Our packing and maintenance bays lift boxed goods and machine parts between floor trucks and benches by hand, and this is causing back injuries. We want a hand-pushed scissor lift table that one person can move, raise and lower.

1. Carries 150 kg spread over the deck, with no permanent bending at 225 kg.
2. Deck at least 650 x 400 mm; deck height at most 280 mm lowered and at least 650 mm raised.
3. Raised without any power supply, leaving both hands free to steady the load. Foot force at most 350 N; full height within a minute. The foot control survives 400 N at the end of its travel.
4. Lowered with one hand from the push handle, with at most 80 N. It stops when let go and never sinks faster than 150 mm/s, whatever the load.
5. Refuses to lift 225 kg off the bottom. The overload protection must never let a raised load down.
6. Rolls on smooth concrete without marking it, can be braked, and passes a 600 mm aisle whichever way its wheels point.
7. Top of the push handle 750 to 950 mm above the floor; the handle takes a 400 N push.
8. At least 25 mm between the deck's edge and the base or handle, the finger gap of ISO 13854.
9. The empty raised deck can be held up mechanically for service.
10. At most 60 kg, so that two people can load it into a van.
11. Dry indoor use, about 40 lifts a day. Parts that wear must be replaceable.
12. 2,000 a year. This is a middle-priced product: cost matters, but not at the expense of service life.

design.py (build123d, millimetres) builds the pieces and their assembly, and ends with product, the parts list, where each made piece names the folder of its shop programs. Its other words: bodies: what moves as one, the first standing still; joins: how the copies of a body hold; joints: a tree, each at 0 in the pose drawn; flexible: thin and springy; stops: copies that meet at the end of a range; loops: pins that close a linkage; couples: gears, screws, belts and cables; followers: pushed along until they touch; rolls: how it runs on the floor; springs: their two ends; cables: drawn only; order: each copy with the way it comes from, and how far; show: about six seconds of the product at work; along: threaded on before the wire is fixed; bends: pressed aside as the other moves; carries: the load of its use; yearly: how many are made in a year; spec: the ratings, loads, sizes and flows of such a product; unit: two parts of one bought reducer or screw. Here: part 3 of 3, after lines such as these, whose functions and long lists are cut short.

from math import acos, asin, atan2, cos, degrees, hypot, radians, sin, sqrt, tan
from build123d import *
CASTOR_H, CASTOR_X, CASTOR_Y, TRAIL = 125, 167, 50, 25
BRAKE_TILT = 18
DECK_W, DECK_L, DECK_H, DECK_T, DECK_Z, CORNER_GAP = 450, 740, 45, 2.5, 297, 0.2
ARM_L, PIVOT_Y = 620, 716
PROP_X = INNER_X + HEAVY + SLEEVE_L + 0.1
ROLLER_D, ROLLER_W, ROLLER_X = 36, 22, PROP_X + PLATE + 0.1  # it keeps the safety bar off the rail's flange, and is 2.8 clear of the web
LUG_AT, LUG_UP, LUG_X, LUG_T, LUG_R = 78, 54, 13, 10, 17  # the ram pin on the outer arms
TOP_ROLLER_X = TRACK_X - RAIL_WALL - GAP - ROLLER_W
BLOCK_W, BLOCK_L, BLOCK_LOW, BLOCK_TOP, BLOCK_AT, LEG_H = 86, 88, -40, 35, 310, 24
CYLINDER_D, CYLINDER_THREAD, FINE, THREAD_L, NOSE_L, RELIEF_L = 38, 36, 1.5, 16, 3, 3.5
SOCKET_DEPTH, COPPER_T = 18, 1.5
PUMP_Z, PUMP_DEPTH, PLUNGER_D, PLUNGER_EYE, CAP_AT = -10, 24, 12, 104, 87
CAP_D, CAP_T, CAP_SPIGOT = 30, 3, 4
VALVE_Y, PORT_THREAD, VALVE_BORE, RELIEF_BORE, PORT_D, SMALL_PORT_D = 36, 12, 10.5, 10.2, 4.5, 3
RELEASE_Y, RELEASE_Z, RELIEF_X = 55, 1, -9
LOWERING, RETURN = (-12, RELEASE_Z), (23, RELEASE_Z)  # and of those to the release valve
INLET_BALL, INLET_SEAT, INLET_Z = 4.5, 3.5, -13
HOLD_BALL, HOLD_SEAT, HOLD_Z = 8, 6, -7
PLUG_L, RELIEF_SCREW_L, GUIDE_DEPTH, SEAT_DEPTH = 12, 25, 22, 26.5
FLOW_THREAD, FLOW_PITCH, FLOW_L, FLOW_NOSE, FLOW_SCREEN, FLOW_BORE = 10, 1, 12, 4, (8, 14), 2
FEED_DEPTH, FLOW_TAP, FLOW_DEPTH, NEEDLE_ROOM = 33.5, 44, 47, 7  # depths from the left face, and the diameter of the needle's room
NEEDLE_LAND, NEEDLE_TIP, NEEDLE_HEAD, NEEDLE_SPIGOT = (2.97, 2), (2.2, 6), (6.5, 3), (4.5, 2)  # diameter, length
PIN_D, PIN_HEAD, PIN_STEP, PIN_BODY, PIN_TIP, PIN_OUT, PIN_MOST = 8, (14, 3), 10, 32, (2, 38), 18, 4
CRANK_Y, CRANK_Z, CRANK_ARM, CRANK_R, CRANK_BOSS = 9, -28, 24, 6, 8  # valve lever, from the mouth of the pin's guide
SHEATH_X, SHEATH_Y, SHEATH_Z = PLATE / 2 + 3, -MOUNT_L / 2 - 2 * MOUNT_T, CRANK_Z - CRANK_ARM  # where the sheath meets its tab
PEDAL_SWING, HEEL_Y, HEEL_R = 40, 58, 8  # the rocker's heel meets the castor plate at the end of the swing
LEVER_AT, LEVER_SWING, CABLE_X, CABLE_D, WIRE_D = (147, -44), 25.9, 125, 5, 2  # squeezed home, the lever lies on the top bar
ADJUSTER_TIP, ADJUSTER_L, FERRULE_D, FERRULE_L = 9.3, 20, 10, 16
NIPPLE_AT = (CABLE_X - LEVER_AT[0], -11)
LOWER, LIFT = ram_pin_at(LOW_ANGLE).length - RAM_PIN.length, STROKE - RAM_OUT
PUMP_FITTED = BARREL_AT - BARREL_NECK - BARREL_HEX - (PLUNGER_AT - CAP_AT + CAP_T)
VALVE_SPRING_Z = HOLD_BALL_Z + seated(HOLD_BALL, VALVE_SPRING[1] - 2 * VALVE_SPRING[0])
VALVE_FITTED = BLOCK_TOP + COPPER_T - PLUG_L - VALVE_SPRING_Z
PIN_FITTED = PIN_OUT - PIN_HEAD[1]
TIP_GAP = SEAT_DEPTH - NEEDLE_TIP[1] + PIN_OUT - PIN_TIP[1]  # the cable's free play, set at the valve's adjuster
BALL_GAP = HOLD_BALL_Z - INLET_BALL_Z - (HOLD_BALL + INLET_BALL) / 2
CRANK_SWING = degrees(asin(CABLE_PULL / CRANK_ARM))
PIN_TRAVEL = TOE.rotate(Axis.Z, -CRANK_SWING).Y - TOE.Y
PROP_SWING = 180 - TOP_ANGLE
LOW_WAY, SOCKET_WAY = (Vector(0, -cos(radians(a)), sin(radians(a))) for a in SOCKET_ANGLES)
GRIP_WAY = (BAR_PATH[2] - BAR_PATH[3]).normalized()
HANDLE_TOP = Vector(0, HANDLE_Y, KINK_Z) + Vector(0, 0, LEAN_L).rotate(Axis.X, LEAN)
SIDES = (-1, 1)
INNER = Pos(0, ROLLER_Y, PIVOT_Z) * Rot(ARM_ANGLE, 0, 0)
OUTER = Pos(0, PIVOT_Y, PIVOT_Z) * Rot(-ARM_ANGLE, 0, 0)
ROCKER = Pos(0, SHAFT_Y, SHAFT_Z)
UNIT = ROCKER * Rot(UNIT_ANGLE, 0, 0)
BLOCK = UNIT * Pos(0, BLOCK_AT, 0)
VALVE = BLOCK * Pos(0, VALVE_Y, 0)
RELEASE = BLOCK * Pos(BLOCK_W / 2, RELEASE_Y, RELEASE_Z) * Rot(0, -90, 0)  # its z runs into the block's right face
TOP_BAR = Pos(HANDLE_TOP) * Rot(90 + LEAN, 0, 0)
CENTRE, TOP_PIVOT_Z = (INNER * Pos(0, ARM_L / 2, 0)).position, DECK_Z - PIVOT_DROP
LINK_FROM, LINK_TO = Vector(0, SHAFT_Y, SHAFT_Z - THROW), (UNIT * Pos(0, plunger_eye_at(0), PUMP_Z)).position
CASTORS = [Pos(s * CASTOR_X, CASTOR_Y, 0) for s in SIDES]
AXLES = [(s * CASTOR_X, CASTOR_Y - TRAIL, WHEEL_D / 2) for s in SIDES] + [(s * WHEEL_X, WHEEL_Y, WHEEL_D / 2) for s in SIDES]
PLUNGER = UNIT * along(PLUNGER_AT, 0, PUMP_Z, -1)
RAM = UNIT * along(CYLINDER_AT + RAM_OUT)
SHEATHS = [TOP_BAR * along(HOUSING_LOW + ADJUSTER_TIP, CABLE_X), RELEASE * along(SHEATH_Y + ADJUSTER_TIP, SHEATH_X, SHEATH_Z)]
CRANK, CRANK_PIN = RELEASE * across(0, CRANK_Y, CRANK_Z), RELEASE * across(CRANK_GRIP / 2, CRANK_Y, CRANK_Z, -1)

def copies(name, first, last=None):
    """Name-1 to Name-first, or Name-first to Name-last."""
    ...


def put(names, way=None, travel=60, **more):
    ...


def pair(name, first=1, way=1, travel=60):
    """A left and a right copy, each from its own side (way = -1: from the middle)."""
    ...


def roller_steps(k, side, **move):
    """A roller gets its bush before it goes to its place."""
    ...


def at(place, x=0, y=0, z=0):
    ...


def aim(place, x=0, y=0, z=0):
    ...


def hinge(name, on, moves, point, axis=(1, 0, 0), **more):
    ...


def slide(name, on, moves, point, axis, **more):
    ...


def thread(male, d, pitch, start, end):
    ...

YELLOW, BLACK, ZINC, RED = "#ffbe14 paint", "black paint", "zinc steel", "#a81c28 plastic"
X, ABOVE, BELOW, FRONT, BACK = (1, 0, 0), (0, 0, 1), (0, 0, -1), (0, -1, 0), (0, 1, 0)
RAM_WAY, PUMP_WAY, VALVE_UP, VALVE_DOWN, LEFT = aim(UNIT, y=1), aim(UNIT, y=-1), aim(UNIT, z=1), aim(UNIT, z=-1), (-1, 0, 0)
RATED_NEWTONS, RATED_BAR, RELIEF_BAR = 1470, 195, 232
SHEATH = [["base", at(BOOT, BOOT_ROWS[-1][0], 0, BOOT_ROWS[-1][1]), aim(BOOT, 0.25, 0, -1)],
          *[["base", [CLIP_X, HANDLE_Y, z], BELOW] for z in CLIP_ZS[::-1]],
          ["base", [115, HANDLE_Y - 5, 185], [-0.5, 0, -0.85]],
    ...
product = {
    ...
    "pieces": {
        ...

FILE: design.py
        **{n: {"bought": f"copper sealing washer {size}", "finish": "copper", "material": "copper"} for n, size in (
            ("Cylinder washer", "30 x 34 x 1.5"), ("Barrel washer", "12 x 16 x 1.5"), ("Port washer", "12 x 17 x 1.5"))},
        "Fill plug": {"bought": "vented rubber oil filler plug, 8 mm", "finish": "black rubber", "material": "rubber NBR"},
        "Valve plug": {"bought": "screw plug DIN 908 M12 x 1.5", "finish": ZINC, "material": "steel", "threads": [thread(True, PORT_THREAD, FINE, (0, 0, 0), (0, 0, -PLUG_L))]},
        "Flow valve": {"bought": "pressure-compensated flow valve insert M10 x 1, 0.6 l/min, 315 bar, with 0.1 mm screen", "finish": "steel", "material": "steel",
                       "threads": [thread(True, FLOW_THREAD, FLOW_PITCH, (0, 0, FLOW_NOSE), (0, 0, FLOW_L))]},
        "Spring pin": {"bought": "spring pin ISO 8752 6 x 20", "finish": "blackened steel", "material": "spring steel"},
        "Adjuster": {"bought": "Bowden cable adjuster M6", "finish": ZINC, "material": "steel", "threads": [thread(True, 6, 1, (0, 0, 0), (0, 0, -ADJUSTER_L))]},
        "Boot": {"bought": "Bowden cable boot", "finish": "black rubber", "material": "rubber"},
        "Bumper": {"bought": "screw-on rubber foot 40 x 8 with steel washer, for M4", "finish": "black rubber", "material": "rubber"},
    },

    "bodies": {
        "base": ["Castor plate-1"],
        "outer arms": [*copies("Outer arm", 2), *copies("Arm boss", 2), "Cross tube-1", *copies("Ram lug", 2), "Roller axle-1", *copies("Bearing bush", 6), *copies("Arm bush", 2),
                       *copies("Arm pin", 2), *copies("Clip 9", 2)],
        "inner arms": ["Tie plate-1", *copies("Arm bush", 3, 6), *[c for n in ("Inner arm", "Sleeve", "Gusset", "Bar clip", "Clip screw", "Roller pin") for c in copies(n, 2)], *copies("Clip 9", 5, 6)],
        "deck": ["Deck-1", *copies("Arm bush", 7, 8), *copies("Track", 2), *copies("Deck lug", 2), *copies("Deck rest", 4), *copies("Arm pin", 3, 4), *copies("Clip 9", 3, 4)],
        "unit": [f"{n}-1" for n in ("Valve block", "Cylinder washer", "Cylinder", "Reservoir", "Fill plug", "Top nut", "Rod seal", "Rod wiper", "Barrel washer", "Pump barrel",
                                    "Plunger wiper", "Pump spring", "Valve spring", "Relief ball", "Ball cup", "Relief spring", "Relief screw", "Cap nut", "Release spring",
                                    "Tank seal", "Needle spring", "Flow valve", "Valve bracket", "Valve lever pin")]
                + [c for n in ("Pump leg", "Spring washer M6", "Bracket screw", "Bush") for c in copies(n, 2)]
                + [*copies("Valve plug", 3), *copies("Port washer", 4), "Clip 6-3", "Adjuster-2", *copies("Adjuster nut", 2, 3)],
        "ram": ["Ram-1", "Piston seal-1", "Piston back-up ring-1", "Ram pin-1", "Clip 12-1"],
        "plunger": ["Plunger-1", "Plunger seal-1", "Plunger back-up ring-1", "Spring cap-1", "Plunger pin-1", "Clip 6-2"],
        "rocker": [*copies("Rocker cheek", 2), "Rocker hub-1", *copies("Bearing bush", 7, 8), "Rocker tube-1", "Pedal bar-1", "Grip-1",
                   "Washer M8-9", "Spring washer M8-9", "Pedal screw-1", "Rocker pin-1", "Clip 6-1"],
        "links": [*copies("Link", 2), "Link bush-1"],
        "lever": ["Release lever-1", "Barrel nipple-1"], "valve lever": ["Valve lever-1", "Wire swivel-1", "Clip 4-1"],
        "release pin": ["Release pin-1", *copies("Pin seal", 2)], "release needle": ["Release needle-1"],
        "inlet ball": ["Inlet ball-1"], "holding ball": ["Holding ball-1"],
        **{f"roller {k}": [f"Roller-{k}", f"Roller bush-{k}"] for k in (1, 2, 3, 4)},
        **{f"safety bar {k}": [f"Safety bar-{k}"] for k in (1, 2)},
        **{f"fork {k}": [f"Castor fork-{k}"] for k in (1, 2)},
        **{f"brake {k}": [f"Castor brake-{k}"] for k in (1, 2)},
        **{f"castor wheel {k}": [f"Castor wheel-{k}", f"Castor tyre-{k}"] for k in (1, 2)},
        **{f"fixed wheel {k}": [f"Fixed wheel-{k}", f"Fixed tyre-{k}"] for k in (1, 2)},
    },
    "joins": [
        *[[a, b, "weld"] for a, others in {  # MIG; the handle's parts TIG; the nut is projection welded
            "Castor plate-1": ["Front wall-1", "Stiffener-1", *copies("Rail", 2), *copies("Hanger", 2)],
            "Front wall-1": [*copies("Rail", 2), *copies("Handle bracket", 2), "Cable ring-1"],
            "Rear member-1": [*copies("Rail", 2), *copies("Base lug", 4), *copies("Wheel fork", 4)],
            "Cross tube-1": [*copies("Outer arm", 2), *copies("Ram lug", 2)], "Roller axle-1": copies("Outer arm", 2), "Tie plate-1": copies("Inner arm", 2),
            "Deck-1": [*copies("Track", 2), *copies("Deck lug", 2), *copies("Deck rest", 4)], "Track-1": copies("Deck rest", 4)[::2], "Track-2": copies("Deck rest", 4)[1::2],
            "Valve block-1": [*copies("Pump leg", 2), "Reservoir-1"], "Rocker tube-1": copies("Rocker cheek", 2), "Rocker hub-1": copies("Rocker cheek", 2),
            "Handle-1": [*copies("Handle foot", 2), *copies("Cable clip", 2), "Lever bracket-1"], "Lever bracket-1": ["Weld nut-1"]}.items() for b in others],
        *[[f"{a}-{k}", f"{b}-{k}", "weld"] for a, b in (("Rail", "Bar stop"), ("Handle bracket", "Skid"), ("Outer arm", "Arm boss"), ("Inner arm", "Sleeve"), ("Inner arm", "Gusset"), ("Sleeve", "Gusset")) for k in (1, 2)],
        ["Grip-1", "Pedal bar-1", "press"], ["Boot-1", "Adjuster-1", "press"], ["Fill plug-1", "Reservoir-1", "press"],
        *[[bush, seat, "press"] for bush, seat in zip(copies("Bearing bush", 8), [*copies("Arm boss", 2) * 2, *copies("Ram lug", 2), *["Rocker hub-1"] * 2])],
        *[["Link bush-1", link, "press"] for link in copies("Link", 2)], ["Rod wiper-1", "Top nut-1", "press"], ["Plunger wiper-1", "Pump barrel-1", "press"],
        ["Spring pin-1", "Lever bracket-1", "press"],  # it is 0.4 larger when free, and is drawn as fitted without its slit
        *[[bush, seat, "press"] for bush, seat in zip(copies("Arm bush", 8), [*copies("Outer arm", 2), *copies("Inner arm", 2) * 2, *copies("Deck lug", 2)])],
        *[[f"Roller bush-{k}", f"Roller-{k}", "press"] for k in (1, 2, 3, 4)],
    ],
    "joints": [
        hinge("base pivot", "base", "outer arms", OUTER.position),
        hinge("centre pivot", "outer arms", "inner arms", CENTRE),
        hinge("deck pivot", "inner arms", "deck", (0, PIVOT_Y, TOP_PIVOT_Z)),
        hinge("unit pivot", "base", "unit", UNIT.position),
        # Each stroke of the pedal pumps the ram 3 mm out, and oil shut in by the holding ball keeps it there;
        slide("lift", "unit", "ram", RAM.position, RAM_WAY, range=[LOWER, LIFT], holds_by=["Holding ball-1", "Valve spring-1"]),
        hinge("pedal", "base", "rocker", ROCKER.position, range=[0, PEDAL_SWING]),
        hinge("link pivot", "rocker", "links", LINK_FROM),
        slide("pump", "unit", "plunger", PLUNGER.position, RAM_WAY),
        hinge("release", "base", "lever", at(TOP_BAR, *LEVER_AT), aim(TOP_BAR, z=-1), range=[0, LEVER_SWING], holds_by="hand"),
        hinge("valve lever", "unit", "valve lever", CRANK_PIN.position, VALVE_DOWN),
        slide("release pin", "unit", "release pin", at(RELEASE, z=-PIN_OUT), LEFT, range=[0, PIN_MOST]),
        slide("release needle", "unit", "release needle", at(RELEASE, z=SEAT_DEPTH), LEFT, range=[0, PIN_MOST - TIP_GAP]),
        slide("inlet ball", "unit", "inlet ball", at(VALVE, z=INLET_Z), VALVE_UP, range=[0, BALL_GAP], holds_by="load"),
        slide("holding ball", "unit", "holding ball", at(VALVE, z=HOLD_Z), VALVE_UP, range=[0, BALL_GAP], holds_by="load"),
        *[joint for k, castor, axle, fixed in zip((1, 2), CASTORS, AXLES, AXLES[2:]) for joint in (
            hinge(f"safety bar {k}", "inner arms", f"safety bar {k}", at(INNER, SIDES[k - 1] * PROP_X), range=[0, PROP_SWING], after={"lift": LIFT},
                  holds_by=[f"Bar clip-{k}", f"Safety bar-{k}"]),
            hinge(f"roller {k}", "inner arms", f"roller {k}", at(INNER, SIDES[k - 1] * ROLLER_X)),
            hinge(f"roller {k + 2}", "outer arms", f"roller {k + 2}", at(OUTER, SIDES[k - 1] * TOP_ROLLER_X, -ARM_L)),
            hinge(f"swivel {k}", "base", f"fork {k}", at(castor, z=CASTOR_H), ABOVE),
            hinge(f"brake {k}", f"fork {k}", f"brake {k}", axle, range=[-2 * BRAKE_TILT, 0], holds_by=[f"Castor brake-{k}", f"Castor fork-{k}"]),
            hinge(f"castor wheel {k}", f"fork {k}", f"castor wheel {k}", axle),
            hinge(f"fixed wheel {k}", "base", f"fixed wheel {k}", fixed))],
    ],
    "loops": [
        {"between": ["base", "roller 1"], "type": "slot", "at": at(INNER, -ROLLER_X), "axis": X, "along": BACK},
        {"between": ["deck", "roller 3"], "type": "slot", "at": at(OUTER, -TOP_ROLLER_X, -ARM_L), "axis": X, "along": BACK},
        {"between": ["ram", "outer arms"], "at": at(OUTER, 0, -LUG_AT, LUG_UP), "axis": X},
        {"between": ["links", "plunger"], "at": list(LINK_TO), "axis": X},
    ],
    "couples": [{"follows": "valve lever", "drive": "release", "ratio": CRANK_SWING / LEVER_SWING, "cable": True}],
    "followers": [{"joint": joint, "between": [f"{joint.capitalize()}-1", pusher], "toward": -1} for joint, pusher in (
        ("release pin", "Valve lever-1"), ("release needle", "Release pin-1"))],
    "bends": [[f"Bar clip-{k}", f"Safety bar-{k}"] for k in (1, 2)],
    "stops": [
        {"joint": "lift", "at": LOWER, "between": ["Deck rest-1", "Rail-1"]}, {"joint": "lift", "at": LIFT, "between": ["Ram-1", "Top nut-1"]},
        {"joint": "pedal", "at": 0, "between": ["Rocker cheek-1", "Bumper-1"]}, {"joint": "pedal", "at": PEDAL_SWING, "between": ["Rocker cheek-1", "Castor plate-1"]},
        {"joint": "release", "at": 0, "between": ["Release lever-1", "Adjuster-1"]}, {"joint": "release", "at": LEVER_SWING, "between": ["Release lever-1", "Handle-1"]},
        *[{"joint": f"safety bar {k}", "at": angle, "between": [f"Safety bar-{k}", f"{rest}-{k}"]} for k in (1, 2) for angle, rest in ((0, "Gusset"), (PROP_SWING, "Bar stop"))],
    ],
    "springs": [
        {"copy": "Pump spring-1", "from": ["plunger", at(PLUNGER, z=CAP_AT - CAP_T)], "to": ["unit", at(PLUNGER, z=CAP_AT - CAP_T - PUMP_FITTED)]},
        {"copy": "Valve spring-1", "from": ["holding ball", at(VALVE, z=VALVE_SPRING_Z)], "to": ["unit", at(VALVE, z=VALVE_SPRING_Z + VALVE_FITTED)]},
        {"copy": "Release spring-1", "from": ["release pin", at(RELEASE, z=-PIN_FITTED)], "to": ["unit", at(RELEASE)]},
        {"copy": "Needle spring-1", "from": ["release needle", at(RELEASE, z=SEAT_DEPTH + NEEDLE_HEAD[1])], "to": ["unit", at(RELEASE, z=BLOCK_W - FLOW_DEPTH)]},
    ],
    "cables": [
        # A bought Bowden cable: the sheath, and the wire in it, which is clamped in its nipple before the hand lever is pinned
        {"d": CABLE_D, "finish": "black plastic", "through": SHEATH},
        {"d": WIRE_D, "finish": "steel", "through": [
            ["lever", at(TOP_BAR * Pos(LEVER_AT), *NIPPLE_AT), aim(TOP_BAR, y=-1)], ["base", at(SHEATHS[0], z=-4), aim(TOP_BAR, y=-1)], *SHEATH,
            ["unit", at(SHEATHS[1]), RAM_WAY], ["valve lever", at(RELEASE, SHEATH_X, CRANK_Y, SHEATH_Z), RAM_WAY]]},
    ],
    "rolls": {"along": BACK, "wheels": [[f"{kind.lower()} wheel {k}", f"{kind} tyre-{k}"] for kind in ("Castor", "Fixed") for k in (1, 2)]},
    # Each weldment is coated before anything else goes onto it, and O-rings are stretched or folded into their grooves;
    "order": [
        put("Castor plate-1"), put("Front wall-1", FRONT), put("Stiffener-1", ABOVE), put(copies("Rail", 2), ABOVE), put("Rear member-1", BACK),
        put(copies("Base lug", 4), ABOVE), put([*copies("Wheel fork", 4), *copies("Hanger", 2), *copies("Bar stop", 2)], BELOW),
        put([*copies("Handle bracket", 2), "Cable ring-1"], FRONT), *pair("Skid", way=-1), put("Bumper-1", BELOW), put("Bumper screw-1", BELOW, 20),
        put([*copies("Fixed wheel", 2), *copies("Fixed tyre", 2)], BELOW, 120), *pair("Wheel pin"), put(copies("Clip 9", 7, 8), FRONT, 20),
        *[step for k, s in enumerate(SIDES, 1) for step in roller_steps(k, s, path=[[0, 100, 0], [-40 * s, 0, 0]])],
        {"group": "scissor", "steps": [
            put("Cross tube-1"), put(copies("Ram lug", 2), aim(OUTER, z=1)), put("Outer arm-1", LEFT), put("Roller axle-1", X), put("Outer arm-2", X), *pair("Arm boss"),
            *pair("Bearing bush", 1, -1, 20), *pair("Bearing bush", 3, travel=20), *pair("Bearing bush", 5, travel=20), *pair("Arm bush", travel=20),
            {"group": "inner frame", "steps": [put("Tie plate-1"), *pair("Inner arm"), *pair("Sleeve"), put(copies("Gusset", 2), aim(INNER, z=1)),
                                               *pair("Arm bush", 3, travel=20), *pair("Arm bush", 5, travel=20)]},
            put("@inner frame", aim(INNER, y=-1), 700), *pair("Arm pin"), put(copies("Clip 9", 2), FRONT, 20)]},
        put("@scissor", ABOVE, 100), *pair("Base pin", way=-1), put(copies("Clip 12", 4, 5), FRONT, 25),
        put(copies("Safety bar", 2), ABOVE), *pair("Roller pin", travel=85), put(copies("Clip 9", 5, 6), FRONT, 20),
        *pair("Bar clip", way=-1, travel=10), put(copies("Clip screw", 2), aim(INNER, z=1), 20),
        {"group": "hydraulic unit", "steps": [
            put("Valve block-1"), put(copies("Pump leg", 2), PUMP_WAY), put("Reservoir-1", RAM_WAY, 20),
            *[put(f"{n}-1", VALVE_UP) for n in ("Inlet ball", "Holding ball", "Valve spring", "Port washer", "Valve plug")],
            put("Port washer-2", VALVE_DOWN), put("Valve plug-2", VALVE_DOWN),
            *[put(c, LEFT, 80) for c in ("Release needle-1", "Needle spring-1", "Flow valve-1", "Port washer-3", "Valve plug-3")],
            *[put(c, LEFT) for c in ("Relief ball-1", "Ball cup-1", "Relief spring-1", "Relief screw-1", "Port washer-4", "Cap nut-1")],
            put("Valve bracket-1", X), *[put(copies(n, 2), X, 90) for n in ("Spring washer M6", "Bracket screw")],
            {"group": "pin", "steps": [put("Release pin-1"), put("Release spring-1", LEFT), put(copies("Pin seal", 2), LEFT, 30)]}, put("@pin", X, 100),
            put("Valve lever-1", X), put(copies("Bush", 2), RAM_WAY, 30), put("Valve lever pin-1", VALVE_UP, 35), put("Clip 6-3", X, 20),
            put("Wire swivel-1", VALVE_UP, 20), put("Clip 4-1", RAM_WAY, 15),
            *[put(f"{n}-1", PUMP_WAY) for n in ("Barrel washer", "Pump barrel", "Plunger wiper", "Pump spring")],
            {"group": "plunger", "steps": [put("Plunger-1"), put("Spring cap-1", RAM_WAY, 100),
                                           put("Plunger back-up ring-1", RAM_WAY, 20), put("Plunger seal-1", RAM_WAY, 20)]},
            put("@plunger", PUMP_WAY, 100), {"group": "links", "steps": [put("Link bush-1"), *pair("Link", travel=15)]},
            put("@links", VALVE_DOWN), put("Plunger pin-1", LEFT, 22), put("Clip 6-2", BELOW, 20),
            *[put(f"{n}-1", RAM_WAY, 150) for n in ("Cylinder washer", "Cylinder")],
            {"group": "ram", "steps": [put("Ram-1"), put("Piston back-up ring-1", PUMP_WAY, 20), put("Piston seal-1", PUMP_WAY, 20)]}, put("@ram", RAM_WAY, 150),
            {"group": "nut", "steps": [put("Top nut-1"), put("Rod seal-1", RAM_WAY, 20), put("Rod wiper-1", RAM_WAY, 20), put("Tank seal-1", PUMP_WAY, 20)]},
            put("@nut", RAM_WAY, 150), put("Fill plug-1", VALVE_UP, 20)]},
        put("@hydraulic unit", path=[aim(UNIT, y=-120), [0, 0, -250]]), put("Ram pin-1", LEFT), put("Clip 12-1", aim(OUTER, z=1), 25),
        {"group": "rocker", "steps": [put("Rocker tube-1"), *pair("Rocker cheek"), put("Rocker hub-1", X), *pair("Bearing bush", 7, travel=20)]},
        put("@rocker", path=[[0, -40, -10], [0, 0, -150]]), put(copies("Shaft spacer", 2), BELOW), put("Pump shaft-1", LEFT, 125), put(copies("Clip 12", 2, 3), BELOW, 25),
        put("Rocker pin-1", LEFT, 36), put("Clip 6-1", BELOW, 20),
        put([c for n in ("top", "fork", "brake", "wheel", "tyre") for c in copies(f"Castor {n}", 2)], BELOW), put(copies("Castor bolt", 8), ABOVE),
        *[put(copies(n, 8)[k::2], path=[[0, 0, -14], [0, 60 * s, 0]]) for n in ("Washer M8", "Spring washer M8", "Castor nut") for k, s in enumerate(SIDES)],
        *[step for k, s in enumerate(SIDES, 3) for step in roller_steps(k, s, way=(s, 0, 0), travel=30)],
        {"group": "deck", "steps": [put("Deck-1"), put([*copies("Track", 2), *copies("Deck lug", 2)], BELOW), put(copies("Deck rest", 4), BELOW, 80),
                                    *pair("Arm bush", 7, -1, 20)]},

        put("@deck", path=[[0, 68, 0], [0, 0, 100]]), *pair("Arm pin", 3, -1), put(copies("Clip 9", 3, 4), FRONT, 20),
        {"group": "handle", "steps": [
            put("Handle-1"), put(copies("Handle foot", 2), BELOW), put(copies("Cable clip", 2), LEFT),
            {"group": "lever bracket", "steps": [put("Lever bracket-1"), put("Weld nut-1", aim(TOP_BAR, y=1))]}, put("@lever bracket", aim(TOP_BAR, -1, -1)),
            put("Adjuster nut-1", aim(TOP_BAR, y=-1), 20), put("Adjuster-1", aim(TOP_BAR, y=-1), 30), put("Boot-1", aim(TOP_BAR, y=-1), 20),
            {"group": "lever", "steps": [put("Release lever-1"), put("Barrel nipple-1", aim(TOP_BAR, z=1), 20)]},
            put("@lever", aim(TOP_BAR, -1, 0.2)), put("Spring pin-1", aim(TOP_BAR, z=1), 30)]},
        put("@handle", ABOVE), *[put(copies(n, 2), BELOW, 30) for n in ("Washer M10", "Spring washer M10", "Handle bolt")],
        put("Adjuster nut-2", PUMP_WAY, 20), put("Adjuster nut-3", X, 20), put("Adjuster-2", PUMP_WAY, 30),
        put("Pedal bar-1", SOCKET_WAY, 55), *[put(c, X, 25) for c in ("Washer M8-9", "Spring washer M8-9", "Pedal screw-1")], put("Grip-1", -GRIP_WAY, 130),
    ],
    "show": [
        *[{"move": {"pedal": pedal, "lift": LIFT * k / 3}, "seconds": 0.7} for k in (1, 2, 3) for pedal in (PEDAL_SWING, 0)],
        {"move": {"release": LEVER_SWING}, "seconds": 0.4}, {"move": {"lift": LOWER, "pedal": 0}, "seconds": 1.6}, {"move": {"release": 0}, "seconds": 0.3},
    ],
    "carries": [{"on": ["Deck-1"], "newtons": RATED_NEWTONS}],
    "spec": {
        "size": [DECK_W + 10, 970, 840], "grams": 51700,
        "loads": [{"in": "Cylinder-1", "bar": RELIEF_BAR}, {"in": "Pump barrel-1", "bar": RELIEF_BAR}, {"joint": "pedal", "newtons": 400}, {"joint": "release", "newtons": 100},
                  {"on": "Handle-1", "newtons": 400, "way": BACK, "at": list(HANDLE_TOP)}],
        "work": [{"drive": "pedal", "by": "foot", "out": "pump", "travel": 18, "newtons": 2200},
                 {"drive": "release", "by": "hand", "out": "release pin", "travel": PIN_TRAVEL, "newtons": 140}],
        "flows": [{"of": "oil", "bar": RATED_BAR, "in": at(BLOCK, LOWERING[0], BLOCK_L - SOCKET_DEPTH - 2, RELEASE_Z), "out": at(BLOCK, RETURN[0], BLOCK_L - 2, RELEASE_Z),
                   "open": {"release": LEVER_SWING}, "shut": {"release": 0}, "bore": 0.4}],
    },
}
